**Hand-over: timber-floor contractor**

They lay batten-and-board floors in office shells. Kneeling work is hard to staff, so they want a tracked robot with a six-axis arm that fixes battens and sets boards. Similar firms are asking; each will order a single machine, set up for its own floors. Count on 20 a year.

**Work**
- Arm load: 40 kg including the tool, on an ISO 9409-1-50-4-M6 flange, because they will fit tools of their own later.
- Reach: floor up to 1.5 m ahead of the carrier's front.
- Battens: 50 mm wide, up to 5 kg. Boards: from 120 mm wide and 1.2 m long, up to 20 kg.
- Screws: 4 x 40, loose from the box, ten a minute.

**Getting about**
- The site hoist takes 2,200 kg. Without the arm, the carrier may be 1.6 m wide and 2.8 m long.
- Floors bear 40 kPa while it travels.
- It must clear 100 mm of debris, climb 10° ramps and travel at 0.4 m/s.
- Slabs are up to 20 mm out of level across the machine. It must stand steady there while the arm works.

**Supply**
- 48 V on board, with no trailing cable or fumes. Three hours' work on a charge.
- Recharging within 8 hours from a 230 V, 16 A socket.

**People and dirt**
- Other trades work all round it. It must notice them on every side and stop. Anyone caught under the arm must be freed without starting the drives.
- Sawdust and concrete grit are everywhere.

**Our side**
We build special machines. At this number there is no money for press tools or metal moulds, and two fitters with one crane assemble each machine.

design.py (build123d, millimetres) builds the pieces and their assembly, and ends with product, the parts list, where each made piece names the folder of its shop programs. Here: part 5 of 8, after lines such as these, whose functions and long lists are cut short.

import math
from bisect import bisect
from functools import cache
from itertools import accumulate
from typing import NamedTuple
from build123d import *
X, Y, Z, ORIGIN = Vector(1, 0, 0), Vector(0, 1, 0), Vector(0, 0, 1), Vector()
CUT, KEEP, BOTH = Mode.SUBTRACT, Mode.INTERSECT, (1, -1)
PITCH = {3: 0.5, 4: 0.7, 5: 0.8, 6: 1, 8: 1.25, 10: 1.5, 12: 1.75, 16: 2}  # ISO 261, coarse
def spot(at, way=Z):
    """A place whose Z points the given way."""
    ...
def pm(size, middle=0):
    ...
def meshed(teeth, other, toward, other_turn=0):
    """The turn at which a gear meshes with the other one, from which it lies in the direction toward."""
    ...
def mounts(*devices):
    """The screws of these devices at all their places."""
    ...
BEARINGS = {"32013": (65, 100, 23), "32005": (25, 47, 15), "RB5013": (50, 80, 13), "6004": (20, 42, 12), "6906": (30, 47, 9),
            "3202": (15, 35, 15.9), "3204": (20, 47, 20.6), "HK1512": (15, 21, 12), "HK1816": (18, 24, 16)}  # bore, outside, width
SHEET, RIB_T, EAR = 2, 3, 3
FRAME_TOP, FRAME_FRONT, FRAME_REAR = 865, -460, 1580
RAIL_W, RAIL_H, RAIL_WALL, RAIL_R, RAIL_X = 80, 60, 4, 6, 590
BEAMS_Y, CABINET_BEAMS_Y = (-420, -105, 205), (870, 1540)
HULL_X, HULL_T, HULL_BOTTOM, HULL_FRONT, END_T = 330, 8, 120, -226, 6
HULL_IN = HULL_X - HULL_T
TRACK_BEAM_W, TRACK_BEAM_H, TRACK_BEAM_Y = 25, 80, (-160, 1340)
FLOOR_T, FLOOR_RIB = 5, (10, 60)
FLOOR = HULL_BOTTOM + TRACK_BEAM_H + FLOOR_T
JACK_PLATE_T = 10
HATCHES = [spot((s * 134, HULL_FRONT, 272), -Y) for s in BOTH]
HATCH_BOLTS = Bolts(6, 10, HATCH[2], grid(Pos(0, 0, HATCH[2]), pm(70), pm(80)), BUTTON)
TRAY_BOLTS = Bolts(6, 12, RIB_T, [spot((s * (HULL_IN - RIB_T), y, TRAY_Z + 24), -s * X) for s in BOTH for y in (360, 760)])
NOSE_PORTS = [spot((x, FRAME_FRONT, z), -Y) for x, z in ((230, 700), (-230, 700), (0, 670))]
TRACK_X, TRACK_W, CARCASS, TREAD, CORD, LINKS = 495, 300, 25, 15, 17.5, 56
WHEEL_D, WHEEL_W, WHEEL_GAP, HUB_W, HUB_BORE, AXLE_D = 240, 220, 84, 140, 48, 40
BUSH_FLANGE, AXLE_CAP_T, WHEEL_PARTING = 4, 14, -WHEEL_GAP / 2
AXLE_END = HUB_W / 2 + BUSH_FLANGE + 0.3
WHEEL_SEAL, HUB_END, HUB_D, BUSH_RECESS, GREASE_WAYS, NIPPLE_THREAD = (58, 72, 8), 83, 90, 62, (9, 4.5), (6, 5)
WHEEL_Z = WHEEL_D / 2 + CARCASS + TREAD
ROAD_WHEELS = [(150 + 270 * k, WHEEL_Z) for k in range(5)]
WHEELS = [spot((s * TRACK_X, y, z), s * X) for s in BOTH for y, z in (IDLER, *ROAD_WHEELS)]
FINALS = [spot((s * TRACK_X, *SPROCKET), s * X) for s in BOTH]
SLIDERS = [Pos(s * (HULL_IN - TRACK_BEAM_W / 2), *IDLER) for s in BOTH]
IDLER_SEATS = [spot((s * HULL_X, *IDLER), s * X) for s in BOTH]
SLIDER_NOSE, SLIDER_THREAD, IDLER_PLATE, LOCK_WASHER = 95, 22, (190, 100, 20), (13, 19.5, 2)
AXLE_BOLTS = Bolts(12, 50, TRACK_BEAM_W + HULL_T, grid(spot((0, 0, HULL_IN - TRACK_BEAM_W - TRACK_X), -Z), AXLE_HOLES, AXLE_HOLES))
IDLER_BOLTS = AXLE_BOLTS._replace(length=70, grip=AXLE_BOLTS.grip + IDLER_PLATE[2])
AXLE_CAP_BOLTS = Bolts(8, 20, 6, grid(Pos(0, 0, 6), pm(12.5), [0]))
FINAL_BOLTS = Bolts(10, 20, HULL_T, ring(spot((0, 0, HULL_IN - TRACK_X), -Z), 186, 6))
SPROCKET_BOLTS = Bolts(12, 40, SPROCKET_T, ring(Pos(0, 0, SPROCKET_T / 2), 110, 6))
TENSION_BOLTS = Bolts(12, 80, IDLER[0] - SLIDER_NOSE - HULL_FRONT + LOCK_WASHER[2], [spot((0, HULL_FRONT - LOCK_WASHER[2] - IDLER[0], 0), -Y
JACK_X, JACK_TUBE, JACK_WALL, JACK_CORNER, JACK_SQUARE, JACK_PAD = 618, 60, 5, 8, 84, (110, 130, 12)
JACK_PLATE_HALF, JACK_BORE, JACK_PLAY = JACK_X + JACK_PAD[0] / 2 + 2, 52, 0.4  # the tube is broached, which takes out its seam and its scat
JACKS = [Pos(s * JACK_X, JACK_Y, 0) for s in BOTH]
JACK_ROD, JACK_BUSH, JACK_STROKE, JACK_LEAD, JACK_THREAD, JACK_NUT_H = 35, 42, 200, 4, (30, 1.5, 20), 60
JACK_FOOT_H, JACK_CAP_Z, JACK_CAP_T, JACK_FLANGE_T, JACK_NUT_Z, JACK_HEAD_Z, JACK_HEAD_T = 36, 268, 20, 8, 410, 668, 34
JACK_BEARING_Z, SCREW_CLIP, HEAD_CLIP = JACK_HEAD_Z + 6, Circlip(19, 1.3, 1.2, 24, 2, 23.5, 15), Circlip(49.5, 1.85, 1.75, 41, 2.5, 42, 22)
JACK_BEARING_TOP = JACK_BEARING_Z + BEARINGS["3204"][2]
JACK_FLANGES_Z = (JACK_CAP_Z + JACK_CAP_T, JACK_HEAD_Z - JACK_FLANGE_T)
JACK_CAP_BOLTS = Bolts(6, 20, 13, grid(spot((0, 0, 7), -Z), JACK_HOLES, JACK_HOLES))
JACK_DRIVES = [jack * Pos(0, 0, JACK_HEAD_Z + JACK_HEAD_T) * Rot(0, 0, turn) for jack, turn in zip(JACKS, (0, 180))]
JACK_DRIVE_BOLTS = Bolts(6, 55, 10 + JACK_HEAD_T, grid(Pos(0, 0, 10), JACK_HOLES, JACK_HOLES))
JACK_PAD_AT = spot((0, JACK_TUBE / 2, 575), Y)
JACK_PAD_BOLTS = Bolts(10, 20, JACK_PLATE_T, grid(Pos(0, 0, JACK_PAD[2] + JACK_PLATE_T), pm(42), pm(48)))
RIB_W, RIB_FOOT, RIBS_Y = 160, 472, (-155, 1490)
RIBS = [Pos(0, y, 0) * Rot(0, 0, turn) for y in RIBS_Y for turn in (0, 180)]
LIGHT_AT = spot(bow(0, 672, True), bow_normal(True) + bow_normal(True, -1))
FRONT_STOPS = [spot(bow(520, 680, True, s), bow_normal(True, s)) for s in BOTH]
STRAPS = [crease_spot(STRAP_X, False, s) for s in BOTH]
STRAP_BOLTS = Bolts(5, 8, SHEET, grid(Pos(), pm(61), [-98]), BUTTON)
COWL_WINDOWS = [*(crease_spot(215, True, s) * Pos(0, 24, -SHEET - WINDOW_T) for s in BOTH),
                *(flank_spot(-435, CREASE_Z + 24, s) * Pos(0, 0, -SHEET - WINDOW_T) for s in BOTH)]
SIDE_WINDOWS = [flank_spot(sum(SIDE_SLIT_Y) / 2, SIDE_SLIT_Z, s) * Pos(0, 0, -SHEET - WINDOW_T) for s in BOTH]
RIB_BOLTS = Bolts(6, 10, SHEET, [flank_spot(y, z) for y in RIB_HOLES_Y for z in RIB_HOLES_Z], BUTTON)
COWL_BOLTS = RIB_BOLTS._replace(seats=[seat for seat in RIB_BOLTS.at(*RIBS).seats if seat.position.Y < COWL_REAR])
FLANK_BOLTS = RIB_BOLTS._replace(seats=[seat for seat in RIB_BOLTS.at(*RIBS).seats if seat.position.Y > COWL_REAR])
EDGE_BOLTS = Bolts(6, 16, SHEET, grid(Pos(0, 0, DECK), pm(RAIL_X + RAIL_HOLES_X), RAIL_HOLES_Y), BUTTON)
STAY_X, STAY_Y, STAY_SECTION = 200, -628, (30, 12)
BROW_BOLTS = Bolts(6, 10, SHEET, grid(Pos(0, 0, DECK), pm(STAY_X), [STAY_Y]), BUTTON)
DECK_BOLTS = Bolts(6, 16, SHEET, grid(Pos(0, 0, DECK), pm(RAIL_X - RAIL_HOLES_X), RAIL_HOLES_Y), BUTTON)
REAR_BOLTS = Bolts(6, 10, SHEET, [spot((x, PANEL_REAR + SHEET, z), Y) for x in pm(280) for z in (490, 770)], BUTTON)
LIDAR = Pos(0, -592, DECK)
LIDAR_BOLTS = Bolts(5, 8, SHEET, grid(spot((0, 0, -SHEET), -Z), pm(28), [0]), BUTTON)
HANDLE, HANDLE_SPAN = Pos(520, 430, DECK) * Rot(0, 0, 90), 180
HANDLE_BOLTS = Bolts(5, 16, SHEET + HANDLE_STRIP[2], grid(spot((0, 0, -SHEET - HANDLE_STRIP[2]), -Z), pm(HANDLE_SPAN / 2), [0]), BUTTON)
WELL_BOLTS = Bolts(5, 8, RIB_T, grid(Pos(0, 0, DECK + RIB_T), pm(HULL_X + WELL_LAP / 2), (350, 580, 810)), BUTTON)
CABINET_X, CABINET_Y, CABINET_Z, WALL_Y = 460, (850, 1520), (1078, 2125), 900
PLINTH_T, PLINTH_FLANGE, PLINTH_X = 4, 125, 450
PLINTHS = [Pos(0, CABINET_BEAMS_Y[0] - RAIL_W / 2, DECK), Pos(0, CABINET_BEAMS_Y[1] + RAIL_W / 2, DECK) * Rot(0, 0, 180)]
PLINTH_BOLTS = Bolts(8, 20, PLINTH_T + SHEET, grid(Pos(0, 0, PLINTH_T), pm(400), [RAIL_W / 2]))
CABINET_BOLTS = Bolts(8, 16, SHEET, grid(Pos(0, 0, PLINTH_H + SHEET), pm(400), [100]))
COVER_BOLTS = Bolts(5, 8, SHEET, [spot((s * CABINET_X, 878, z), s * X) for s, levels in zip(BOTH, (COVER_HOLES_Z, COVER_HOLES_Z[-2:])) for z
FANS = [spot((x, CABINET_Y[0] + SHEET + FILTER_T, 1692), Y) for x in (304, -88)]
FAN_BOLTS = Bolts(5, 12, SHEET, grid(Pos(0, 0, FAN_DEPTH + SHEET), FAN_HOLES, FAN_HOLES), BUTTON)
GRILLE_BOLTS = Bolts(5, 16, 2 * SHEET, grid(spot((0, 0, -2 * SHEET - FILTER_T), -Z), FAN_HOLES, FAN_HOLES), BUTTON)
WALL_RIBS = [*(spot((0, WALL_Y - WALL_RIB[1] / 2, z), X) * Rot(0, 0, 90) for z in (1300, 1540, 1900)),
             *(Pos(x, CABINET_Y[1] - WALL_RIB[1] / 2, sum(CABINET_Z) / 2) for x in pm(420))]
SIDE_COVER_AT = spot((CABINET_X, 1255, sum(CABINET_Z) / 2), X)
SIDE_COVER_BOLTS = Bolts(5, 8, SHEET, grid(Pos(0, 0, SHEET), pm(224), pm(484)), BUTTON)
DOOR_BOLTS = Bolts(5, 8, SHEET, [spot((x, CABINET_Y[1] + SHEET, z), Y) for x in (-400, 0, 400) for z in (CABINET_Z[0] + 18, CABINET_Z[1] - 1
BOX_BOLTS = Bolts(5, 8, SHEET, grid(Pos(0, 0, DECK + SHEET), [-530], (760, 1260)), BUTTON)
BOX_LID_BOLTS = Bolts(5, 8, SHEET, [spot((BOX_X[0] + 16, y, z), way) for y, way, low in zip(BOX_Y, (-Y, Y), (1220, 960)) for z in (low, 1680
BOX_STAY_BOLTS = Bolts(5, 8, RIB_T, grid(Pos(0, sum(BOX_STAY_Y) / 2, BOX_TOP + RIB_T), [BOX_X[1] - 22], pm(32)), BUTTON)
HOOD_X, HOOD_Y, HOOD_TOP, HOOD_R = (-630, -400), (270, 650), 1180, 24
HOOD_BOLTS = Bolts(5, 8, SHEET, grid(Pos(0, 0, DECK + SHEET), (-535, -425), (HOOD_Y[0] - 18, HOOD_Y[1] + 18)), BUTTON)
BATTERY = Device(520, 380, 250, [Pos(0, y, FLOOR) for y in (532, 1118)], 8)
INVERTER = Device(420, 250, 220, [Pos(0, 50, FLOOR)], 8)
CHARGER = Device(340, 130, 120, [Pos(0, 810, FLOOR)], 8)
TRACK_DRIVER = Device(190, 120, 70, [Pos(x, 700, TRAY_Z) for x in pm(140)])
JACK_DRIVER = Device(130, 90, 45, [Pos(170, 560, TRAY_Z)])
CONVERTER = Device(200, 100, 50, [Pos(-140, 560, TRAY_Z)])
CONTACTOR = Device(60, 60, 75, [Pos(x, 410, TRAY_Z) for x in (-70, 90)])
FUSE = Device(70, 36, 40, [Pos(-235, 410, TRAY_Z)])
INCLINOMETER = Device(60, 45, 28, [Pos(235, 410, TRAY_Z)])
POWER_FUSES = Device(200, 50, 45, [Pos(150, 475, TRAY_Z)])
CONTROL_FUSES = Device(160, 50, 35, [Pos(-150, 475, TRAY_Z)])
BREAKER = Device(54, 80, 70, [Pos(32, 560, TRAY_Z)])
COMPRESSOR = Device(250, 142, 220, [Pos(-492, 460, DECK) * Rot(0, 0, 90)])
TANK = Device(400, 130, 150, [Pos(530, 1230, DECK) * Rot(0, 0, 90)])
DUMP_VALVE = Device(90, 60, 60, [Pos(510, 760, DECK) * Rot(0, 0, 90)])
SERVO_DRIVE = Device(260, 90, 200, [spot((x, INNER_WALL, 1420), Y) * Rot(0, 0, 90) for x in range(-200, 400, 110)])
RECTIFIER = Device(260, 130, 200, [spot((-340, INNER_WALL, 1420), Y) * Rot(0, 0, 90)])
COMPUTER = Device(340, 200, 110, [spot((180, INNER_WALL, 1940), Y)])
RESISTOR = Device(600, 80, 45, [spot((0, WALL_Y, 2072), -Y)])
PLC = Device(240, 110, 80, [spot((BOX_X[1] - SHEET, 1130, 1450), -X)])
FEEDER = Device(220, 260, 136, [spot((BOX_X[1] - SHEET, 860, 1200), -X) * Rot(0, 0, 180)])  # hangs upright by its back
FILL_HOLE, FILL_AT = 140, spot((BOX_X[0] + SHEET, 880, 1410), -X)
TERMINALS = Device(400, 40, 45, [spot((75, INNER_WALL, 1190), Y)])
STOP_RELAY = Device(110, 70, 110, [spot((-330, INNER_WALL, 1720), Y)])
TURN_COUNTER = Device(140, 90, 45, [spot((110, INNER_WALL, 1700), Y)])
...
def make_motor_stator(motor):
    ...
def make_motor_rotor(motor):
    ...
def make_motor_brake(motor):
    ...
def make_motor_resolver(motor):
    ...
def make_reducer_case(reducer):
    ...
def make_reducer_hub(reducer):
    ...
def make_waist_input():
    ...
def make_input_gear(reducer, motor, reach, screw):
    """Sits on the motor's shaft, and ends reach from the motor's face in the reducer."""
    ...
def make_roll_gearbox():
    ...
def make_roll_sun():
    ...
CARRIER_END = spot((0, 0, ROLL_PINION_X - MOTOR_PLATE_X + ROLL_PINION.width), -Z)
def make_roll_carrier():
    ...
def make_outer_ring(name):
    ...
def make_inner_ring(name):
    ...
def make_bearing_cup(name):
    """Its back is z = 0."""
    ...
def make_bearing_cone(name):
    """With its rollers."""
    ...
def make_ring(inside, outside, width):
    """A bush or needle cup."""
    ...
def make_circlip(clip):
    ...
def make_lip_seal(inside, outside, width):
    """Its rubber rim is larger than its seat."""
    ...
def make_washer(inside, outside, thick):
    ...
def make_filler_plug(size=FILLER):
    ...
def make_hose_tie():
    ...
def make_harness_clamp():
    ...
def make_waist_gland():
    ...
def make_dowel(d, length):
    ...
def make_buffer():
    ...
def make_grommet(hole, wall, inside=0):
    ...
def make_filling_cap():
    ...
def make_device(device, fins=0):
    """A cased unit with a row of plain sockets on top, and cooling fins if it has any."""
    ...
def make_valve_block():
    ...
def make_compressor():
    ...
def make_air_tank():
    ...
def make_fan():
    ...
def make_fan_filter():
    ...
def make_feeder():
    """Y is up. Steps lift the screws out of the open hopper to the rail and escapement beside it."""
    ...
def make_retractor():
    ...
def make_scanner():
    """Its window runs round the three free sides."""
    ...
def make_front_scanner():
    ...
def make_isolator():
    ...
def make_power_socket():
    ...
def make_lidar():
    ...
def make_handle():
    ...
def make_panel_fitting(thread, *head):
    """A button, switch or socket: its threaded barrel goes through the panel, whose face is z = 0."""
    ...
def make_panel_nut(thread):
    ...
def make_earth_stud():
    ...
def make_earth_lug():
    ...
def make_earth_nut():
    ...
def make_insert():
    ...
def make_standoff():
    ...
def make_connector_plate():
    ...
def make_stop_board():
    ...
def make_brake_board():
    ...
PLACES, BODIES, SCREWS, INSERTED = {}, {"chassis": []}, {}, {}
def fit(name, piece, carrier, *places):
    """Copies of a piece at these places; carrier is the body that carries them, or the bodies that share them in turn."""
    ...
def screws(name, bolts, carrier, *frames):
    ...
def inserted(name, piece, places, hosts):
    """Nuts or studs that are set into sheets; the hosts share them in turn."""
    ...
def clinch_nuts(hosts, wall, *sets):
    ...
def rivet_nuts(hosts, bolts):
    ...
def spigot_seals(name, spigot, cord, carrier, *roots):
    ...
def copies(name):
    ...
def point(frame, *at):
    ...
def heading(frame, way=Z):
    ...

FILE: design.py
def thread(male, d, pitch, span, place=Pos()):
    return {"male": male, "d": d, "pitch": pitch, "from": point(place, 0, 0, span[0]), "to": point(place, 0, 0, span[1])}


def tapped(bolts, spare=1.5):
    return [thread(False, bolts.d, PITCH[bolts.d], (-bolts.grip, -bolts.length - spare), place) for place in bolts.seats]


def joined(first, second, how):
    """Joins copies of two pieces, shared out in turn."""
    a, b = copies(first), copies(second)
    count = max(len(a), len(b))
    return [[a[k * len(a) // count], b[k * len(b) // count], how] for k in range(count)]


def welded(first, *others):
    return [[a, b, "weld"] for a in copies(first) for other in others for b in copies(other)]


def hinge(name, on, frame, way=Z, moves=None, turn=None):
    limits = {} if turn is None else {"range": [round(end - turn, 1) for end in RANGES[name]]}
    return {"name": name, "type": "hinge", "on": on, "moves": moves or name, "at": point(frame), "axis": heading(frame, way), **limits}


def slide(name, on, frame, way, travel, start=0):
    return {"name": name, "type": "slide", "on": on, "moves": name, "at": point(frame), "axis": heading(frame, way), "range": [start, start + travel]}


def couple(follows, driver, ratio, *between, **more):
    return {"follows": follows, "drive": driver, "between": list(between), **({"ratio": ratio} if ratio else {}), **more}


def drive(joint, fixed, moving, rated, peak, speed, **more):
    return {"joint": joint, "by": [fixed, moving], "rated": rated, "peak": peak, "speed": speed, **more}


def first(*names):
    """A sheet comes as a group with its nuts and studs."""
    return {"put": [f"@{copy.lower()}" if copy in INSERTED else copy for name in names for copy in copies(name) or [name]]}


def put(way, travel, *names):
    """One step: these copies or groups come from that way."""
    return first(*names) | {"from": list(way), "travel": travel}


def moved(name, *legs):
    return first(name) | {"path": [list(leg) for leg in legs]}


def along_axes(*names, travel=None, way=Z):
    """Steps in which each copy comes along its own axis, as a screw does."""
    steps = {}
    for name in names:
        for copy in copies(name):
            piece, ahead = copy.rpartition("-")[0], heading(PLACES[copy], way)
            length = travel or int(SCREWS[piece]["bought"].rpartition("x")[2]) + 5
            steps.setdefault((piece, *(round(v, 3) for v in ahead)), put(ahead, length))["put"] += first(copy)["put"]
    return list(steps.values())


def lifted(names, travel, *legs):
    """Steps in which each copy comes by further legs, and the last of its way along its own axis."""
    return [{"put": step["put"], "path": [[travel * v for v in step["from"]], *map(list, legs)]} for step in along_axes(*names, travel=travel)]


def group(name, *steps):
    return {"group": name, "steps": list(steps)}

def with_inserts(sheet):
    """The group of a sheet, its nuts, and its earth stud with lug and nut."""
    nuts, studs = ([copy for copy in INSERTED[sheet] if word in copy] for word in ("nut", "stud"))
    return group(sheet.lower(), {"put": [sheet]}, *along_axes(*nuts, travel=25), *along_axes(*studs, travel=25, way=-Z),
                 *along_axes(*(stud.replace("stud", word) for stud in studs for word in ("lug", "nut")), travel=25))


def motor_parts(name, number=1):
    return [f"{name} motor {part}-{number}" for part in ("stator", "rotor", "brake", "resolver")]


def rings(name, number=1):
    return [copy for copy in PLACES if copy.startswith(f"{name} bearing") and copy.endswith(f"-{number}")]


def share(name, number, parts=2):
    """The copies of a piece that belong to the first or second of two like groups."""
    found = copies(name)
    return found[(number - 1) * len(found) // parts:number * len(found) // parts]


def via(*points, on="chassis", frame=Pos()):
    """Corners of a cable's way, each with the body that carries it."""
    return [(on, (frame * Pos(at)).position) for at in points]


def plug(place, out, on="chassis"):
    """A cable's end: it leaves its socket straight."""
    return via(ORIGIN, Z * out, on=on, frame=place)


def beside(corners, shift):
    """The way of one strand of a bundle."""
    ways = [(b - a).normalized() for (_, a), (_, b) in zip(corners, corners[1:])]
    strand = []
    for (on, at), before, after in zip(corners, [ways[0], *ways], [*ways, ways[-1]]):
        shift -= before * (shift.dot(before + after) / before.dot(before + after))
        strand.append((on, at + shift))
    return strand


def cable(d, finish, start, end, *stretches):
    """A cable or hose from start to end; corners on the arm take the widest bend that fits, those on the chassis six diameters."""
    corners = [*start, *(corner for stretch in stretches for corner in stretch), *end[::-1]]
    legs = [b - a for (_, a), (_, b) in zip(corners, corners[1:])]
    ways = [leg.normalized() for leg in legs]
    turns = [0, *(math.tan(math.radians(a.get_angle(b) / 2)) + 1e-3 for a, b in zip(ways, ways[1:])), 0]
    through = [(*corners[0], ways[0])]
    for k, (on, at) in enumerate(corners[1:-1], 1):
        radius = min(6 * d if on == "chassis" else 600, *(legs[j].length / (turns[j] + turns[j + 1]) for j in (k - 1, k)))
        crown = [(on, at + (ways[k] - ways[k - 1]).normalized() * radius * (math.hypot(1, turns[k]) - 1), ways[k - 1] + ways[k])] if turns[k] > 0.5 else []
        through += [(on, at - ways[k - 1] * radius * turns[k], ways[k - 1]), *crown, (on, at + ways[k] * radius * turns[k], ways[k])]
    through.append((*corners[-1], ways[-1]))
    kept = [through[0], *(b for a, b in zip(through, through[1:-1]) if min((b[1] - a[1]).length, (b[1] - through[-1][1]).length) > 2), through[-1]]
    return {"d": d, "finish": finish, "through": [[on, [round(v, 1) for v in at], [round(v, 3) for v in way.normalized()]] for on, at, way in kept]}


def bands(corners, across, *shares):
    """White ties round a bundle, at these shares of its length."""
    through = cable(across, "", corners[:2], corners[:-3:-1], corners[2:-2])["through"]
    way, ties = Wire([Edge.make_spline([Vector(a), Vector(b)], [Vector(u), Vector(v)]) for (_, a, u), (_, b, v) in zip(through, through[1:])]), []
    for place in (spot(way @ part, way % part) for part in shares):
        on = min(through, key=lambda corner: (Vector(corner[1]) - place.position).length)[0]
        stations = [place * Rot(0, 0, turn) for turn in range(0, 351, 50)]
        ties.append({"d": 4, "finish": "white plastic", "through": [[on, point(at, across / 2 + 2, 0, 0), heading(at, Y)] for at in stations]})
    return ties


SIDES = ("right", "left")
WHEEL_NAMES = [f"{side} {wheel}" for side in SIDES for wheel in ("idler", *(f"wheel {k + 1}" for k in range(len(ROAD_WHEELS))))]
IDLERS, STUBS = ([wheel for wheel, name in zip(WHEELS, WHEEL_NAMES) if kind in name] for kind in ("idler", "wheel"))
AXLE_CAPS = [wheel * Pos(0, 0, AXLE_END) for wheel in WHEELS]
TRACK_NAMES, JACK_NAMES, JACK_SCREW_NAMES, CUP_NAMES = ([f"{side} {what}" for side in SIDES] for what in ("track", "jack", "jack screw", "cup"))
JAW_NAMES = [f"{side} {jaw} jaw" for side in SIDES for jaw in ("rear", "front")]
PINION_NAMES = ["bend pinion", "flange pinion"]

WAIST_MESH = meshed(WAIST_PINION.teeth, WAIST_WHEEL.teeth, 180)
WAIST_PINION_AT = TURRET * Pos(-WAIST_CENTRES, 0, WAIST_WHEEL_Z - 2) * Rot(0, 0, WAIST_MESH)
DRIVES, SHAFTS, GEARS, TOOL_AXIS = ELBOW * HOUSED, FORE * AXIAL, WRIST * AXIAL, FLANGE * AXIAL
ROLL_CARRIER = DRIVES * ROLL_MOTOR * Rot(0, 0, meshed(ROLL_PINION.teeth, ROLL_WHEEL.teeth, MOTOR_ANGLE, ROLL_TURN))
PINIONS = [GEARS * Pos(at) * Rot(0, 0, meshed(WRIST_GEAR.teeth, WRIST_GEAR.teeth, angle)) for at, angle in zip(SIDE_SHAFTS, SIDE_ANGLES)]
FLANGE_TURN = math.degrees(math.atan2(*(FLANGE.y_axis.direction.dot(axis.direction) for axis in (TILT.z_axis, TILT.y_axis))))
MITRE = TILT * FLANGE_SIDE * Rot(0, 0, FLANGE_TURN - 180 / MITRE_TEETH)
MEDIUMS = [TURRET * WAIST_MOTOR, ELBOW * ELBOW_MOTOR]
SMALLS = [DRIVES * motor for motor in (ROLL_MOTOR, BEND_MOTOR, FLANGE_MOTOR)]
RETAINERS = [GEARS * Pos(*at, GEAR_FLOOR - RETAINER[2]) for at in SIDE_SHAFTS]
ROLL_BEARINGS = [DRIVES * spot((0, 0, ROLL_BEARINGS_X[0] + BEARINGS["32013"][2]), -Z), DRIVES * Pos(0, 0, ROLL_BEARINGS_X[1])]
TUBE_BEARINGS = [SHAFTS * Pos(0, 0, SPINDLE_X[0]), SHAFTS * spot((0, 0, FOREARM_X[1]), -Z)]
TUBE_ENDS = [SHAFTS * spot((0, 0, x), s * Z) for x, s in zip(TUBE_SHAFT_X, BOTH)]
PINION_BEARINGS = [pinion * Pos(0, 0, GEAR_FLOOR) for pinion in PINIONS]
WRIST_BEARINGS = [*(WRIST * side * spot((0, 0, COVER_BEARING_Y + BEARINGS["32005"][2]), -Z) for side in (BEND_SIDE, FLANGE_SIDE)), TOOL_AXIS * Pos(0, 0, MITRE_BACK)]
SHIMS = [place * Pos(0, 0, BEARINGS["32005"][2]) for place in WRIST_BEARINGS]
PULLEYS, TUBE_GEAR_AT = [SMALLS[1] * Pos(0, 0, BELT_X - MOTOR_PLATE_X), SHAFTS * Pos(0, 0, BELT_X)], SHAFTS * spot((0, 0, TUBE_SHAFT_X[1]), -Z)
FILLERS = [TURRET * WAIST_FILLER, *(LOWER * end * HUB_AT * spot((0, 0, -20), -Z) for end in (Pos(), ELBOW_END))]
HARNESS_GROMMETS = [*(LOWER * spot((x, -140, 0), Y) for x in HARNESS_HOLES_X), ELBOW * ELBOW_PORT * Pos(0, 0, -ELBOW_WALL)]
HARNESS_CLAMPS = [TURRET * SHOULDER_CLAMP, *(ELBOW * clamp for clamp in ELBOW_CLAMPS)]
JACK_BEARINGS = [jack * Pos(0, 0, JACK_BEARING_Z) for jack in JACKS]
TOOL_TAIL, DRIVER = FLANGE * spot(ORIGIN, -X), TOOL * Pos(0, WORK_Y, 0)
CUPS = [TOOL * Pos((plate * Pos(CUP_AT)).position) for plate in CUP_PLATES]
CAMERA = TOOL * CAMERA_PLATE * Pos(CAMERA_AT)
GRIPPER_PORTS = THROTTLES.at(*GRIPPERS).at(TOOL).seats
SHAFT_ENDS = [*(pinion * Pos(0, 0, SIDE_TAIL) for pinion in PINIONS), TOOL_AXIS * Pos(0, 0, FLANGE_TAIL), MITRE * Pos(0, 0, MITRE_FRONT), ROLL_CARRIER * CARRIER_END]
SHAFT_NAMES = [*PINION_NAMES, "tool", "mitre shaft", "roll pinion"]
CONNECTOR, BACK = FOOT * CONNECTOR_AT, spot((0, 0, -FITTING_DEPTH), -Z)
POWER_SOCKET = CONNECTOR * POWER_SOCKET_AT
EARTHS = {"Hull floor": HULL_EARTH, "Deck": DECK_EARTH, "Rear panel": REAR_EARTH, "Cabinet shell": CABINET_EARTH, "Service panel": SERVICE_EARTH,
          "Resistor cover": RESISTOR_EARTH, "Connector plate": CONNECTOR * CONNECTOR_EARTH, "Side cover": SIDE_COVER_AT * SIDE_COVER_EARTH}
EARTH_STUDS = [place * Pos(0, 0, -FLOOR_T if place is HULL_EARTH else -SHEET) for place in EARTHS.values()]

if __name__ == "__main__":
    assembly = Compound(children=[
        *fit("Hull side", make_hull_side(), "chassis", *(Pos(s * (HULL_X - HULL_T / 2), 0, 0) for s in BOTH)),  # Hull side
        *fit("Track beam", make_track_beam(), "chassis", *(Pos(s * (HULL_IN - TRACK_BEAM_W / 2), 0, WHEEL_Z) for s in BOTH)),  # Track beam
        *fit("Hull floor", make_hull_floor(), "chassis"),  # Hull floor
        *fit("Floor rib", make_floor_rib(), "chassis", *(Pos(0, (a[0] + b[0]) / 2, FLOOR - FLOOR_T - FLOOR_RIB[1] / 2) for a, b in zip(ROAD_WHEELS, ROAD_WHEELS[1:]))),  # Floor rib
        *fit("Hull front", make_hull_front(), "chassis"),  # Hull front
        *fit("Hull rear", make_hull_rear(), "chassis"),  # Hull rear
        *fit("Jack plate", make_jack_plate(), "chassis"),  # Jack plate
        *fit("Cross beam", make_cross_beam(), "chassis", *(Pos(0, y, FRAME_TOP - RAIL_H / 2) for y in BEAMS_Y)),  # Cross beam
        *fit("Cabinet beam", make_cabinet_beam(), "chassis", *(Pos(0, y, FRAME_TOP - RAIL_H / 2) for y in CABINET_BEAMS_Y)),  # Cabinet beam
        *fit("Side rail", make_side_rail(), "chassis", *(Pos(s * RAIL_X, 0, FRAME_TOP - RAIL_H / 2) for s in BOTH)),  # Side rail
        *fit("Nose stay", make_nose_stay(), "chassis", *(Pos(x, 0, 0) for x in pm(STAY_X))),  # Nose stay
        *fit("Arm plate", make_arm_plate(), "chassis", FOOT),  # Arm plate
        *fit("Deck seal", make_deck_seal(), "chassis", FOOT),  # Deck seal
        *fit("Foot gasket", make_foot_gasket(), "chassis", FOOT),  # Foot gasket
        *fit("Panel rib", make_panel_rib(), "chassis", *RIBS),  # Panel rib
        *fit("Track guard", make_track_guard(), "chassis", *(Pos(0, sum(RIBS_Y) / 2, 0) * Rot(0, 0, turn) for turn in (0, 180))),  # Track guard
        *fit("Jack gusset", make_jack_gusset(), "chassis", *(Pos(s * JACK_X, 0, 0) for s in BOTH)),  # Jack gusset
        *fit("Jack shelf", make_jack_shelf(), "chassis", *(Pos(s * (JACK_PLATE_HALF + HULL_X) / 2, 0, 0) for s in BOTH)),  # Jack shelf
        *fit("Scanner hanger", make_scanner_hanger(), "chassis", *(Pos(place.position) for place in FRONT_SCANNER.places)),  # Scanner hanger
        *fit("Front scanner", make_front_scanner(), "chassis", *FRONT_SCANNER.places),  # Front scanner
        *screws("Front scanner screw", FRONT_SCANNER_BOLTS, "chassis"),  # Front scanner screw
        *fit("Chin plate", make_chin_plate(), "chassis"),  # Chin plate
        *fit("Nose grommet", make_grommet(HARNESS_HOLE, JACK_PLATE_T, HARNESS_HOLE - 4), "chassis", *NOSE_PORTS),  # Nose grommet
        *fit("Hose retractor", make_retractor(), "chassis", *RETRACTOR.places),  # Hose retractor
        *screws("Retractor screw", mounts(RETRACTOR), "chassis"),  # Retractor screw
        *fit("Hull hatch", make_hull_hatch(), "chassis", *HATCHES),  # Hull hatch
        *screws("Hatch screw", HATCH_BOLTS, "chassis", *HATCHES),  # Hatch screw
        *fit("Stub axle", make_stub_axle(), "chassis", *STUBS),  # Stub axle
        *fit("Idler axle", make_idler_axle(), "chassis", *IDLERS),  # Idler axle
        *fit("Idler plate", make_idler_plate(), "chassis", *IDLER_SEATS),  # Idler plate
        *screws("Axle screw", AXLE_BOLTS, "chassis", *STUBS),  # Axle screw
        *screws("Idler screw", IDLER_BOLTS, "chassis", *IDLERS),  # Idler screw
        *fit("Idler slider", make_idler_slider(), "chassis", *SLIDERS),  # Idler slider
        *screws("Tension screw", TENSION_BOLTS, "chassis", *SLIDERS),  # Tension screw
        *fit("Lock washer", make_washer(*LOCK_WASHER), "chassis", *TENSION_BOLTS.at(*SLIDERS).at(Pos(0, LOCK_WASHER[2], 0)).seats),  # Lock washer
        *fit("Road wheel", make_road_wheel(), WHEEL_NAMES, *WHEELS),  # Road wheel
        *fit("Wheel bush", make_wheel_bush(), WHEEL_NAMES, *(wheel * spot((0, 0, s * HUB_W / 2), s * Z) for wheel in WHEELS for s in BOTH)),  # Wheel bush
        *fit("Wheel seal", make_lip_seal(*WHEEL_SEAL), WHEEL_NAMES, *(wheel * spot((0, 0, s * (HUB_END - WHEEL_SEAL[2])), s * Z) for wheel in WHEELS for s in BOTH)),  # Wheel seal
        *fit("Axle cap", make_axle_cap(), "chassis", *AXLE_CAPS),  # Axle cap
        *screws("Axle cap screw", AXLE_CAP_BOLTS, "chassis", *AXLE_CAPS),  # Axle cap screw
        *fit("Grease nipple", make_grease_nipple(), "chassis", *(cap * Pos(0, 0, AXLE_CAP_T) for cap in AXLE_CAPS)),  # Grease nipple
        *fit("Track gearmotor", make_track_gearmotor(), "chassis", *FINALS),  # Track gearmotor
        *fit("Track gearmotor output", make_track_output(), TRACK_NAMES, *FINALS),  # Track gearmotor output
        *screws("Gearmotor screw", FINAL_BOLTS, "chassis", *FINALS),  # Gearmotor screw
        *fit("Sprocket", make_sprocket(), TRACK_NAMES, *FINALS),  # Sprocket
        *screws("Sprocket screw", SPROCKET_BOLTS, TRACK_NAMES, *FINALS),  # Sprocket screw
        *fit("Rubber track", make_track(), "chassis", *(Pos(s * TRACK_X, 0, 0) for s in BOTH)),  # Rubber track
        *fit("Jack tube", make_jack_tube(), "chassis", *JACKS),  # Jack tube
        *fit("Jack flange", make_jack_flange(), "chassis", *(jack * Pos(0, 0, z) for jack in JACKS for z in JACK_FLANGES_Z)),  # Jack flange
        *fit("Jack pad", make_jack_pad(), "chassis", *(jack * JACK_PAD_AT for jack in JACKS)),  # Jack pad
        *screws("Jack pad screw", JACK_PAD_BOLTS, "chassis", *(jack * JACK_PAD_AT for jack in JACKS)),  # Jack pad screw
        *fit("Jack cap", make_jack_cap(), "chassis", *(jack * Pos(0, 0, JACK_CAP_Z) for jack in JACKS)),  # Jack cap
        *fit("Jack bush", make_ring(JACK_ROD, JACK_BUSH, JACK_CAP_T), "chassis", *(jack * Pos(0, 0, JACK_CAP_Z) for jack in JACKS)),  # Jack bush
        *screws("Jack cap screw", JACK_CAP_BOLTS, "chassis", *(jack * Pos(0, 0, JACK_CAP_Z) for jack in JACKS)),  # Jack cap screw
        *fit("Jack head", make_jack_head(), "chassis", *JACK_DRIVES),  # Jack head
        *fit("Jack bearing outer ring", make_outer_ring("3204"), "chassis", *JACK_BEARINGS),  # Jack bearing outer ring
        *fit("Jack bearing inner ring", make_inner_ring("3204"), JACK_SCREW_NAMES, *JACK_BEARINGS),  # Jack bearing inner ring
        *fit("Jack lead screw", make_jack_screw(), JACK_SCREW_NAMES, *JACKS),  # Jack lead screw
        *fit("Jack head circlip", make_circlip(HEAD_CLIP), "chassis", *(bearing * Pos(0, 0, -HEAD_CLIP.thick) for bearing in JACK_BEARINGS)),  # Jack head circlip
        *fit("Jack screw circlip", make_circlip(SCREW_CLIP), JACK_SCREW_NAMES, *(jack * Pos(0, 0, JACK_BEARING_TOP) for jack in JACKS)),  # Jack screw circlip
        *fit("Jack gearmotor", make_jack_gearmotor(), "chassis", *JACK_DRIVES),  # Jack gearmotor
        *fit("Jack gearmotor output", make_jack_output(), JACK_SCREW_NAMES, *(Pos(drive.position) for drive in JACK_DRIVES)),  # Jack gearmotor output
        *screws("Jack drive screw", JACK_DRIVE_BOLTS, "chassis", *JACK_DRIVES),  # Jack drive screw
        *fit("Jack nut", make_jack_nut(), JACK_NAMES, *(jack * Pos(0, 0, JACK_NUT_Z) for jack in JACKS)),  # Jack nut
        *fit("Jack rod", make_jack_rod(), JACK_NAMES, *JACKS),  # Jack rod
        *fit("Jack foot", make_jack_foot(), JACK_NAMES, *JACKS),  # Jack foot
        *screws("Jack foot screw", JACK_FOOT_BOLTS, JACK_NAMES, *JACKS),  # Jack foot screw
        *fit("Battery", make_device(BATTERY), "chassis", *BATTERY.places),  # Battery
        *screws("Battery screw", BATTERY.bolts, "chassis", *BATTERY.places),  # Battery screw
        *fit("Inverter", make_device(INVERTER, 16), "chassis", *INVERTER.places),  # Inverter
        *screws("Inverter screw", INVERTER.bolts, "chassis", *INVERTER.places),  # Inverter screw
        *fit("Charger", make_device(CHARGER, 14), "chassis", *CHARGER.places),  # Charger
        *screws("Charger screw", mounts(CHARGER), "chassis"),  # Charger screw
        *fit("Electric tray", make_electric_tray(), "chassis"),  # Electric tray
        *screws("Tray screw", TRAY_BOLTS, "chassis"),  # Tray screw
        *fit("Track driver", make_device(TRACK_DRIVER, 10), "chassis", *TRACK_DRIVER.places),  # Track driver
        *fit("Jack driver", make_device(JACK_DRIVER, 8), "chassis", *JACK_DRIVER.places),  # Jack driver
        *fit("Converter", make_device(CONVERTER, 10), "chassis", *CONVERTER.places),  # Converter
        *fit("Contactor", make_device(CONTACTOR), "chassis", *CONTACTOR.places),  # Contactor
        *fit("Main fuse", make_device(FUSE), "chassis", *FUSE.places),  # Main fuse
        *fit("Inclinometer", make_device(INCLINOMETER), "chassis", *INCLINOMETER.places),  # Inclinometer
        *fit("Power fuse box", make_device(POWER_FUSES), "chassis", *POWER_FUSES.places),  # Power fuse box
        *fit("Control fuse box", make_device(CONTROL_FUSES), "chassis", *CONTROL_FUSES.places),  # Control fuse box
        *fit("Mains breaker", make_device(BREAKER), "chassis", *BREAKER.places),  # Mains breaker
        *screws("Tray unit screw", mounts(*TRAY_UNITS), "chassis"),  # Tray unit screw
        *fit("Upper cowl", make_upper_cowl(), "chassis"),  # Upper cowl
        *fit("Lower cowl", make_lower_cowl(), "chassis"),  # Lower cowl
        *fit("Cowl strap", make_cowl_strap(), "chassis", *STRAPS),  # Cowl strap
        *screws("Strap screw", STRAP_BOLTS, "chassis", *STRAPS),  # Strap screw
        *fit("Cowl window", make_cowl_window(), "chassis", *COWL_WINDOWS),  # Cowl window
        *fit("Status light", make_status_light(), "chassis", LIGHT_AT),  # Status light
        *screws("Cowl screw", COWL_BOLTS, "chassis"),  # Cowl screw
        *fit("Brow", make_brow(), "chassis"),  # Brow
        *screws("Brow screw", BROW_BOLTS, "chassis"),  # Brow screw
        *fit("Right panel", make_right_panel(), "chassis"),  # Right panel
        *fit("Left panel", make_left_panel(), "chassis"),  # Left panel
        *fit("Side window", make_side_window(), "chassis", *SIDE_WINDOWS),  # Side window
        *screws("Flank screw", FLANK_BOLTS, "chassis"),  # Flank screw
        *screws("Edge screw", EDGE_BOLTS, "chassis"),  # Edge screw
        *fit("Rear panel", make_rear_panel(), "chassis"),  # Rear panel
        *screws("Rear screw", REAR_BOLTS, "chassis"),  # Rear screw
        *fit("Isolator", make_isolator(), "chassis", ISOLATOR),  # Isolator
        *screws("Isolator screw", ISOLATOR_BOLTS, "chassis", ISOLATOR),  # Isolator screw
        *fit("Radio stop", make_device(RADIO_STOP), "chassis", *RADIO_STOP.places),  # Radio stop
        *fit("Rear scanner", make_scanner(), "chassis", *SCANNER.places),  # Rear scanner
        *screws("Rear unit screw", mounts(RADIO_STOP, SCANNER), "chassis"),  # Rear unit screw
        *fit("Deck", make_deck(), "chassis"),  # Deck
        *screws("Deck screw", DECK_BOLTS, "chassis"),  # Deck screw
        *fit("Deck hatch", make_deck_hatch(), "chassis"),  # Deck hatch
        *screws("Deck hatch screw", WELL_BOLTS, "chassis"),  # Deck hatch screw
        *fit("Lidar", make_lidar(), "chassis", LIDAR),  # Lidar
        *screws("Lidar screw", LIDAR_BOLTS, "chassis", LIDAR),  # Lidar screw
        *fit("Deck handle", make_handle(), "chassis", HANDLE),  # Deck handle
        *fit("Handle strip", make_handle_strip(), "chassis", HANDLE),  # Handle strip
        *screws("Handle screw", HANDLE_BOLTS, "chassis", HANDLE),  # Handle screw
        *fit("Grommet", make_grommet(GROMMET_HOLE, SHEET, GROMMET_HOLE - 6), "chassis", *GROMMETS),  # Grommet
        *fit("Lead grommet", make_grommet(LEAD_HOLE, SHEET, LEAD_HOLE - 6), "chassis", HOOD_PORT, RESISTOR_PORT, *REAR_PORTS),  # Lead grommet
        *fit("Box grommet", make_grommet(BOX_HOLE, 2 * SHEET, BOX_HOLE - 6), "chassis", BOX_PORT),  # Box grommet
        *fit("Plinth beam", make_plinth_beam(), "chassis", *PLINTHS),  # Plinth beam
        *fit("Plinth skirt", make_plinth_skirt(), "chassis", *(Pos(s * (PLINTH_X + PLINTH_T / 2), 0, 0) for s in BOTH)),  # Plinth skirt
        *screws("Plinth screw", PLINTH_BOLTS, "chassis", *PLINTHS),  # Plinth screw
        *fit("Cabinet shell", make_cabinet_shell(), "chassis"),  # Cabinet shell
        *fit("Wall rib", make_wall_rib(), "chassis", *WALL_RIBS),  # Wall rib
        *screws("Cabinet screw", CABINET_BOLTS, "chassis", *PLINTHS),  # Cabinet screw
        *fit("Cabinet side", make_cabinet_side(), "chassis", Pos(CABINET_X - SHEET / 2, 0, 0)),  # Cabinet side
        *fit("Blind side", make_blind_side(), "chassis"),  # Blind side

        *fit("Side cover", make_side_cover(), "chassis", SIDE_COVER_AT),  # Side cover
        *screws("Side cover screw", SIDE_COVER_BOLTS, "chassis", SIDE_COVER_AT),  # Side cover screw
        *fit("Duct cover", make_duct_cover(), "chassis"),  # Duct cover
        *fit("Fan cover", make_fan_cover(), "chassis"),  # Fan cover
        *fit("Resistor cover", make_resistor_cover(), "chassis"),  # Resistor cover
        *screws("Cover screw", COVER_BOLTS, "chassis"),  # Cover screw
        *fit("Fan", make_fan(), "chassis", *FANS),  # Fan
        *fit("Fan filter", make_fan_filter(), "chassis", *FANS),  # Fan filter
        *screws("Fan screw", FAN_BOLTS, "chassis", *FANS),  # Fan screw
        *fit("Fan grille", make_fan_grille(), "chassis", *FANS),  # Fan grille
        *screws("Grille screw", GRILLE_BOLTS, "chassis", *FANS),  # Grille screw
        *fit("Service panel", make_service_panel(), "chassis"),  # Service panel
        *screws("Service screw", DOOR_BOLTS, "chassis"),  # Service screw
        *fit("Servo drive", make_device(SERVO_DRIVE, 12), "chassis", *SERVO_DRIVE.places),  # Servo drive
        *fit("Rectifier", make_device(RECTIFIER, 12), "chassis", *RECTIFIER.places),  # Rectifier
        *fit("Motion computer", make_device(COMPUTER, 14), "chassis", *COMPUTER.places),  # Motion computer
        *fit("Brake resistor", make_device(RESISTOR), "chassis", *RESISTOR.places),  # Brake resistor
        *fit("Terminal strip", make_device(TERMINALS), "chassis", *TERMINALS.places),  # Terminal strip
        *fit("Stop relay", make_device(STOP_RELAY), "chassis", *STOP_RELAY.places),  # Stop relay
        *fit("Turn counter", make_device(TURN_COUNTER), "chassis", *TURN_COUNTER.places),  # Turn counter
        *screws("Cabinet unit screw", mounts(*CABINET_UNITS), "chassis"),  # Cabinet unit screw
        *fit("Stop board", make_stop_board(), "chassis", STOP_BOARD_AT * Pos(0, 0, STANDOFF)),  # Stop board
        *fit("Stop board standoff", make_standoff(), "chassis", *STOP_BOARD_BOLTS.at(STOP_BOARD_AT * Pos(0, 0, -BOARD_T)).seats),  # Stop board standoff
        *screws("Stop board screw", STOP_BOARD_BOLTS, "chassis", STOP_BOARD_AT * Pos(0, 0, STANDOFF)),  # Stop board screw
        *fit("Stop button", make_panel_fitting(BUTTON_THREAD, (30, 8), (20, 18), (40, 30)), "chassis", *STOPS, *FRONT_STOPS),  # Stop button
        *fit("Main switch", make_panel_fitting(BUTTON_THREAD, (44, 8), (26, 28)), "chassis", MAIN_SWITCH),  # Main switch
        *fit("Button nut", make_panel_nut(BUTTON_THREAD), "chassis", *STOPS, MAIN_SWITCH, *FRONT_STOPS),  # Button nut
        *fit("Signal socket", make_panel_fitting(SOCKET_THREAD, (42, 5), (32, 24)), "chassis", SOCKETS[0]),  # Signal socket
        *fit("Socket", make_panel_fitting(SOCKET_THREAD, (42, 5), (34, 30)), "chassis", SOCKETS[1]),  # Socket
        *fit("Socket nut", make_panel_nut(SOCKET_THREAD), "chassis", *SOCKETS),  # Socket nut
        *fit("Side box", make_side_box(), "chassis"),  # Side box
        *screws("Side box screw", BOX_BOLTS, "chassis"),  # Side box screw
        *fit("Box stay", make_box_stay(), "chassis"),  # Box stay
        *screws("Box stay screw", BOX_STAY_BOLTS, "chassis"),  # Box stay screw
        *fit("Side box cover", make_side_box_cover(), "chassis"),  # Side box cover
        *screws("Box cover screw", BOX_LID_BOLTS, "chassis"),  # Box cover screw
        *fit("Filling cap", make_filling_cap(), "chassis", FILL_AT),  # Filling cap
        *fit("Travel controller", make_device(PLC), "chassis", *PLC.places),  # Travel controller
        *fit("Screw feeder", make_feeder(), "chassis", *FEEDER.places),  # Screw feeder
        *screws("Controller screw", mounts(PLC, FEEDER), "chassis"),  # Controller screw
        *fit("Compressor", make_compressor(), "chassis", *COMPRESSOR.places),  # Compressor
        *fit("Air tank", make_air_tank(), "chassis", *TANK.places),  # Air tank
        *fit("Dump valve", make_device(DUMP_VALVE), "chassis", *DUMP_VALVE.places),  # Dump valve
        *screws("Air plant screw", mounts(COMPRESSOR, TANK, DUMP_VALVE), "chassis"),  # Air plant screw
        *fit("Hood", make_hood(), "chassis"),  # Hood
        *fit("Hood end", make_hood_end(), "chassis", *(Pos(x - s * SHEET / 2, 0, 0) for x, s in zip(HOOD_X, BOTH))),  # Hood end
        *screws("Hood screw", HOOD_BOLTS, "chassis"),  # Hood screw
        *fit("Arm foot", make_arm_foot(), "chassis", FOOT),  # Arm foot
        *screws("Foot screw", FOOT_BOLTS, "chassis", FOOT),  # Foot screw
        *fit("Foot dowel", make_dowel(FOOT_DOWEL, 40), "chassis", *(FOOT * Pos(*at, -20) for at in FOOT_DOWELS)),  # Foot dowel
        *fit("Connector plate", make_connector_plate(), "chassis", CONNECTOR),  # Connector plate
        *screws("Connector screw", CONNECTOR_BOLTS, "chassis", CONNECTOR),  # Connector screw
        *fit("Power socket", make_power_socket(), "chassis", POWER_SOCKET),  # Power socket
        *screws("Power socket screw", POWER_SOCKET_BOLTS, "chassis", POWER_SOCKET),  # Power socket screw
        *clinch_nuts(["Connector plate"], SHEET, POWER_SOCKET_BOLTS.at(POWER_SOCKET)),  # Clinch nut M4
        *clinch_nuts(["Panel rib"], RIB_T, RIB_BOLTS.at(*RIBS)),  # Clinch nut M6
        *clinch_nuts(["Electric tray"], RIB_T, mounts(*TRAY_UNITS)),  # Clinch nut M5
        *clinch_nuts(["Cowl strap"], SHEET, STRAP_BOLTS.at(*STRAPS)),  # Clinch nut M5
        *clinch_nuts(["Scanner hanger"], SCANNER_HANGER[2], FRONT_SCANNER_BOLTS),  # Clinch nut M5
        *clinch_nuts(["Deck"], SHEET, BOX_BOLTS, HOOD_BOLTS, WELL_BOLTS, mounts(COMPRESSOR, TANK, DUMP_VALVE)),  # Clinch nut M5
        *clinch_nuts(["Cabinet shell"], SHEET, DOOR_BOLTS, mounts(*CABINET_UNITS)),  # Clinch nut M5
        *clinch_nuts(["Cabinet side"], SHEET, SIDE_COVER_BOLTS.at(SIDE_COVER_AT)),  # Clinch nut M5
        *clinch_nuts(["Duct cover", "Fan cover", *["Resistor cover"] * 2], SHEET, COVER_BOLTS),  # Clinch nut M5
        *clinch_nuts(["Side box"], SHEET, mounts(PLC, FEEDER), BOX_STAY_BOLTS),  # Clinch nut M5
        *clinch_nuts(["Side box cover"], SHEET, BOX_LID_BOLTS),  # Clinch nut M5
        *clinch_nuts(["Rear panel"], SHEET, ISOLATOR_BOLTS.at(ISOLATOR), mounts(RADIO_STOP)),  # Clinch nut M5
        *rivet_nuts(copies("Side rail")[::-1], EDGE_BOLTS),  # Rivet nut M6
        *rivet_nuts(copies("Side rail")[::-1], DECK_BOLTS),  # Rivet nut M6
        *rivet_nuts(["Hull floor"], mounts(BATTERY, INVERTER, CHARGER)),  # Rivet nut M8
        *rivet_nuts(["Cabinet beam"], PLINTH_BOLTS.at(*PLINTHS)),  # Rivet nut M8
        *rivet_nuts(["Plinth beam"], CABINET_BOLTS.at(*PLINTHS)),  # Rivet nut M8
        *inserted("Earth stud", make_earth_stud(), EARTH_STUDS, EARTHS),  # Earth stud
        *fit("Earth lug", make_earth_lug(), "chassis", *EARTHS.values()),  # Earth lug
        *fit("Earth nut", make_earth_nut(), "chassis", *(place * Pos(0, 0, LUG_T) for place in EARTHS.values())),  # Earth nut
        *fit("Brake board", make_brake_board(), "chassis", CONNECTOR * BRAKE_BOARD_AT),  # Brake board
        *fit("Brake board standoff", make_standoff(), "chassis", *BRAKE_BOARD_BOLTS.at(CONNECTOR * BRAKE_BOARD_AT * Pos(0, 0, BOARD_T + STANDOFF)).seats),  # Brake board standoff
        *screws("Brake board screw", BRAKE_BOARD_BOLTS, "chassis", CONNECTOR * BRAKE_BOARD_AT),  # Brake board screw
        *fit("Waist tube", make_waist_tube(), "chassis", FOOT),  # Waist tube
        *fit("Waist reducer hub", make_reducer_hub(WAIST_REDUCER), "chassis", FOOT * WAIST_AT),  # Waist reducer hub
        *screws("Waist hub screw", WAIST_REDUCER.hub_bolts, "chassis", FOOT * WAIST_AT),  # Waist hub screw
        *fit("Waist reducer case", make_reducer_case(WAIST_REDUCER), "turret", TURRET * WAIST_AT),  # Waist reducer case
        *screws("Waist case screw", WAIST_REDUCER.case_bolts, "turret", TURRET * WAIST_AT),  # Waist case screw
        *fit("Waist reducer input", make_waist_input(), "waist input", TURRET * WAIST_AT),  # Waist reducer input
        *fit("Waist wheel", make_waist_wheel(), "waist input", TURRET * Pos(0, 0, WAIST_WHEEL_Z)),  # Waist wheel
        *screws("Waist wheel screw", WAIST_WHEEL_BOLTS, "waist input", TURRET * Pos(0, 0, WAIST_WHEEL_Z)),  # Waist wheel screw
        *fit("Turret", make_turret(), "turret", TURRET),  # Turret
        *fit("Waist seal", make_lip_seal(*WAIST_SEAL), "turret", TURRET * Pos(0, 0, TURRET_CEILING)),  # Waist seal
        *fit("Waist gland", make_waist_gland(), "turret", FOOT),  # Waist gland
        *fit("Waist pin", make_waist_pin(), "turret", TURRET * Pos(WAIST_PIN_AT)),  # Waist pin
        *fit("Waist dog", make_waist_dog(), "waist dog", FOOT * DOG_AT),  # Waist dog
        *fit("Dog buffer", make_dowel(DOG_BUFFER, DOG_T), "waist dog", *(FOOT * DOG_AT * place for place in DOG_BUFFERS)),  # Dog buffer
        *fit("Dog sleeve", make_dog_sleeve(), "chassis", *DOG_BOLTS.at(FOOT * DOG_AT).mouths),  # Dog sleeve
        *screws("Dog screw", DOG_BOLTS, "chassis", FOOT * DOG_AT),  # Dog screw
        *fit("Waist pinion", make_waist_pinion(), "waist rotor", WAIST_PINION_AT),  # Waist pinion
        *screws("Motor set screw", WAIST_SET, "waist rotor", WAIST_PINION_AT),  # Motor set screw
        *screws("Motor set screw", SHOULDER_SET, "shoulder rotor", TURRET * SHOULDER_MOTOR),  # Motor set screw
        *screws("Motor set screw", ELBOW_SET, "elbow rotor", MEDIUMS[1]),  # Motor set screw
        *spigot_seals("Waist case seal", WAIST_REDUCER.case, 2, "turret", TURRET * Pos(0, 0, TURRET_UNDER)),  # Waist case seal
        *spigot_seals("Shoulder case seal", SHOULDER_REDUCER.case, 2, "turret", TURRET * SHOULDER_AXIS * Pos(0, 0, SHOULDER_SEAT)),  # Shoulder case seal
        *spigot_seals("Elbow case seal", ELBOW_REDUCER.case, 2, "elbow housing", ELBOW * BEND_SIDE * Pos(0, 0, ELBOW_SEAT)),  # Elbow case seal
        *spigot_seals("Main motor seal", MEDIUM.pilot, 1.5, ["turret", "elbow housing"], *MEDIUMS),  # Main motor seal
        *spigot_seals("Shoulder motor seal", LARGE.pilot, 1.5, "turret", TURRET * SHOULDER_MOTOR),  # Shoulder motor seal
        *fit("Filler plug", make_filler_plug(), ["turret", "lower arm", "lower arm"], *FILLERS),  # Filler plug
        *fit("Main motor stator", make_motor_stator(MEDIUM), ["turret", "elbow housing"], *MEDIUMS),  # Main motor stator
        *fit("Main motor brake", make_motor_brake(MEDIUM), ["turret", "elbow housing"], *MEDIUMS),  # Main motor brake
        *fit("Main motor resolver", make_motor_resolver(MEDIUM), ["turret", "elbow housing"], *MEDIUMS),  # Main motor resolver
        *fit("Main motor rotor", make_motor_rotor(MEDIUM), ["waist rotor", "elbow rotor"], MEDIUMS[0] * Rot(0, 0, -WAIST_MESH), MEDIUMS[1]),  # Main motor rotor
        *screws("Waist motor screw", MEDIUM_BOLTS, "turret", MEDIUMS[0]),  # Waist motor screw
        *fit("Shoulder motor stator", make_motor_stator(LARGE), "turret", TURRET * SHOULDER_MOTOR),  # Shoulder motor stator
        *fit("Shoulder motor brake", make_motor_brake(LARGE), "turret", TURRET * SHOULDER_MOTOR),  # Shoulder motor brake
        *fit("Shoulder motor resolver", make_motor_resolver(LARGE), "turret", TURRET * SHOULDER_MOTOR),  # Shoulder motor resolver
        *fit("Shoulder motor rotor", make_motor_rotor(LARGE), "shoulder rotor", TURRET * SHOULDER_MOTOR),  # Shoulder motor rotor
        *screws("Shoulder motor screw", LARGE_BOLTS, "turret", TURRET * SHOULDER_MOTOR),  # Shoulder motor screw
        *fit("Shoulder reducer input", make_input_gear(SHOULDER_REDUCER, LARGE, SHOULDER_BACK - ARM_SIDE - 8, SHOULDER_SET), "shoulder rotor", TURRET * SHOULDER_MOTOR),  # Shoulder reducer input
        *fit("Shoulder reducer case", make_reducer_case(SHOULDER_REDUCER), "turret", TURRET * SHOULDER_AT),  # Shoulder reducer case
        *screws("Shoulder case screw", SHOULDER_REDUCER.case_bolts, "turret", TURRET * SHOULDER_AT),  # Shoulder case screw
        *fit("Shoulder reducer hub", make_reducer_hub(SHOULDER_REDUCER), "lower arm", LOWER * HUB_AT),  # Shoulder reducer hub
        *screws("Shoulder hub screw", SHOULDER_REDUCER.hub_bolts, "lower arm", LOWER * HUB_AT),  # Shoulder hub screw
        *fit("Lower arm", make_lower_arm(), "lower arm", LOWER),  # Lower arm
        *fit("Shoulder cover", make_shoulder_cover(), "lower arm", LOWER * SHOULDER_COVER_AT),  # Shoulder cover
        *screws("Shoulder cover screw", SHOULDER_COVER_BOLTS, "lower arm", LOWER * SHOULDER_COVER_AT),  # Shoulder cover screw
        *fit("Elbow cover", make_elbow_cover(), "lower arm", LOWER * ELBOW_COVER_AT),  # Elbow cover
        *screws("Elbow cover screw", ELBOW_COVER_BOLTS, "lower arm", LOWER * ELBOW_COVER_AT),  # Elbow cover screw
        *fit("Cover plug", make_grommet(PLUG_HOLE, HUB_COVER_H - 4), "lower arm", LOWER * SHOULDER_COVER_AT * Pos(*SHOULDER_PLUG, 4), LOWER * ELBOW_COVER_AT * Pos(*ELBOW_PLUG, 4)),  # Cover plug
        *fit("Grease plug", make_grommet(GREASE_HOLE, HUB_COVER_H - 4), "lower arm", LOWER * ELBOW_COVER_AT * Pos(0, 0, 4)),  # Grease plug
        *fit("Buffer", make_buffer(), "lower arm", LOWER * BUFFER_AT),  # Buffer
        *fit("Hose tie", make_hose_tie(), "lower arm", *(LOWER * tie for tie in TIES)),  # Hose tie
        *fit("Hose tie", make_hose_tie(), ["elbow housing", "tool"], ELBOW * ELBOW_TIE, TOOL * MAST_TIE),  # Hose tie
        *fit("Harness grommet", make_grommet(HARNESS_HOLE, ELBOW_WALL, HARNESS_D), ["lower arm", "lower arm", "elbow housing"], *HARNESS_GROMMETS),  # Harness grommet
        *fit("Harness clamp", make_harness_clamp(), ["turret", "elbow housing", "elbow housing"], *HARNESS_CLAMPS),  # Harness clamp
        *fit("Elbow reducer hub", make_reducer_hub(ELBOW_REDUCER), "lower arm", LOWER * ELBOW_END * HUB_AT),  # Elbow reducer hub
        *screws("Elbow hub screw", ELBOW_REDUCER.hub_bolts, "lower arm", LOWER * ELBOW_END * HUB_AT),  # Elbow hub screw
        *fit("Elbow reducer case", make_reducer_case(ELBOW_REDUCER), "elbow housing", ELBOW * HUB_AT),  # Elbow reducer case
        *screws("Elbow case screw", ELBOW_REDUCER.case_bolts, "elbow housing", ELBOW * HUB_AT),  # Elbow case screw
        *fit("Elbow reducer input", make_input_gear(ELBOW_REDUCER, MEDIUM, ELBOW_BACK - ARM_SIDE - 8, ELBOW_SET), "elbow rotor", MEDIUMS[1]),  # Elbow reducer input
        *screws("Elbow motor screw", MEDIUM_BOLTS, "elbow housing", MEDIUMS[1]),  # Elbow motor screw
        *fit("Elbow housing", make_elbow_housing(), "elbow housing", ELBOW),  # Elbow housing
        *fit("Motor cover", make_motor_cover(), "elbow housing", ELBOW),  # Motor cover
        *fit("Motor cover washer", make_washer(*WASHER), "elbow housing", *MOTOR_COVER_BOLTS.at(ELBOW * Pos(0, 0, -WASHER[2])).seats),  # Motor cover washer
        *screws("Motor cover screw", MOTOR_COVER_BOLTS, "elbow housing", ELBOW),  # Motor cover screw
        *fit("Valve insert", make_insert(), "elbow housing", *(ELBOW * place for place in VALVE_INSERTS)),  # Valve insert
        *fit("Valve block", make_valve_block(), "elbow housing", ELBOW * VALVES_AT),  # Valve block
        *screws("Valve screw", VALVE_BOLTS, "elbow housing", ELBOW * VALVES_AT),  # Valve screw
        *fit("Vacuum ejector", make_device(EJECTOR), "elbow housing", *(ELBOW * place for place in EJECTOR.places)),  # Vacuum ejector
        *screws("Ejector screw", EJECTOR_BOLTS, "elbow housing", ELBOW),  # Ejector screw
        *fit("Roll bearing cup", make_bearing_cup("32013"), "elbow housing", *ROLL_BEARINGS),  # Roll bearing cup
        *fit("Roll bearing cone", make_bearing_cone("32013"), "forearm", *ROLL_BEARINGS),  # Roll bearing cone
        *fit("Bearing cartridge", make_bearing_cartridge(), "elbow housing", DRIVES),  # Bearing cartridge
        *fit("Seal cap", make_seal_cap(), "elbow housing", DRIVES * Pos(0, 0, BARREL_FACE)),  # Seal cap
        *screws("Seal cap screw", SEAL_CAP_BOLTS, "elbow housing", DRIVES * Pos(0, 0, BARREL_FACE)),  # Seal cap screw
        *fit("Roll seal", make_lip_seal(*ROLL_SEAL), "elbow housing", DRIVES * Pos(0, 0, BARREL_FACE + SEAL_CAP_T - ROLL_SEAL[2])),  # Roll seal
        *fit("Motor plate", make_motor_plate(), "elbow housing", DRIVES),  # Motor plate
        *screws("Motor plate screw", MOTOR_PLATE_BOLTS, "elbow housing", ELBOW),  # Motor plate screw
        *fit("Gearbox bridge", make_gearbox_bridge(), "elbow housing", DRIVES),  # Gearbox bridge
        *screws("Motor plate screw", BRIDGE_BOLTS, "elbow housing", ELBOW),  # Motor plate screw
        *fit("Ear dowel", make_dowel(*EAR_DOWEL), "elbow housing", *(ELBOW * place * Pos(0, 0, EAR_T - EAR_DOWEL[1]) for place in EAR_DOWELS)),  # Ear dowel
        *fit("Gear pan", make_gear_pan(), "elbow housing", DRIVES),  # Gear pan
        *fit("Pan wall", make_pan_wall(), "elbow housing", DRIVES),  # Pan wall
        *fit("Pan lid", make_pan_lid(), "elbow housing", DRIVES),  # Pan lid
        *fit("Pan insert", make_insert(), "elbow housing", *PAN_BOLTS.at(DRIVES).mouths),  # Pan insert
        *fit("Pan washer", make_washer(*WASHER), "elbow housing", *(DRIVES * head * Pos(0, 0, -WASHER[2]) for head in PAN_BOLTS.seats + PAN_LID_BOLTS.seats)),  # Pan washer
        *screws("Pan screw", PAN_BOLTS, "elbow housing", DRIVES),  # Pan screw
        *screws("Pan screw", PAN_LID_BOLTS, "elbow housing", DRIVES),  # Pan screw
        *fit("Pan seal", make_lip_seal(*PAN_SEAL), "elbow housing", DRIVES * Pos(0, 0, PAN_X[1] - PAN_SEAL[2])),  # Pan seal
        *fit("Pulley seal", make_lip_seal(*PULLEY_SEAL), "elbow housing", DRIVES * Pos(0, 0, PAN_WALL_X)),  # Pulley seal
        *fit("Grease plug", make_grommet(GREASE_HOLE, PAN_LID_T), "elbow housing", DRIVES * PAN_PLUG),  # Grease plug
        *fit("Filler plug", make_filler_plug(), ["elbow housing", "turret", "turret"], ELBOW * COUPLING_PORT, TURRET * WAIST_SAMPLE, TURRET * WAIST_DRAIN),  # Filler plug
        *fit("Filler plug", make_filler_plug(), ["turret", "turret", "elbow housing"], TURRET * WAIST_LEVEL, TURRET * SHOULDER_OUTLET, ELBOW * ELBOW_OUTLET),  # Filler plug
        *fit("Tension plate", make_tension_plate(), "elbow housing", SMALLS[1]),  # Tension plate
        *fit("Wrist motor stator", make_motor_stator(SMALL), "elbow housing", *SMALLS),  # Wrist motor stator
        *fit("Wrist motor brake", make_motor_brake(SMALL), "elbow housing", *SMALLS),  # Wrist motor brake
        *fit("Wrist motor resolver", make_motor_resolver(SMALL), "elbow housing", *SMALLS),  # Wrist motor resolver
        *fit("Wrist motor rotor", make_motor_rotor(SMALL), ["roll rotor", "bend rotor", "core shaft"], *SMALLS),  # Wrist motor rotor
        *screws("Roll motor screw", ROLL_MOTOR_BOLTS, "elbow housing", SMALLS[0]),  # Roll motor screw
        *screws("Bend motor screw", BEND_MOTOR_BOLTS, "elbow housing", SMALLS[1]),  # Bend motor screw
        *screws("Flange motor screw", FLANGE_MOTOR_BOLTS, "elbow housing", SMALLS[2]),  # Flange motor screw
        *fit("Motor lantern", make_motor_lantern(), "elbow housing", SMALLS[2]),  # Motor lantern
        *fit("Roll gearbox", make_roll_gearbox(), "elbow housing", SMALLS[0]),  # Roll gearbox
        *fit("Roll gearbox sun", make_roll_sun(), "roll rotor", SMALLS[0]),  # Roll gearbox sun
        *fit("Roll gearbox carrier", make_roll_carrier(), "roll pinion", ROLL_CARRIER),  # Roll gearbox carrier
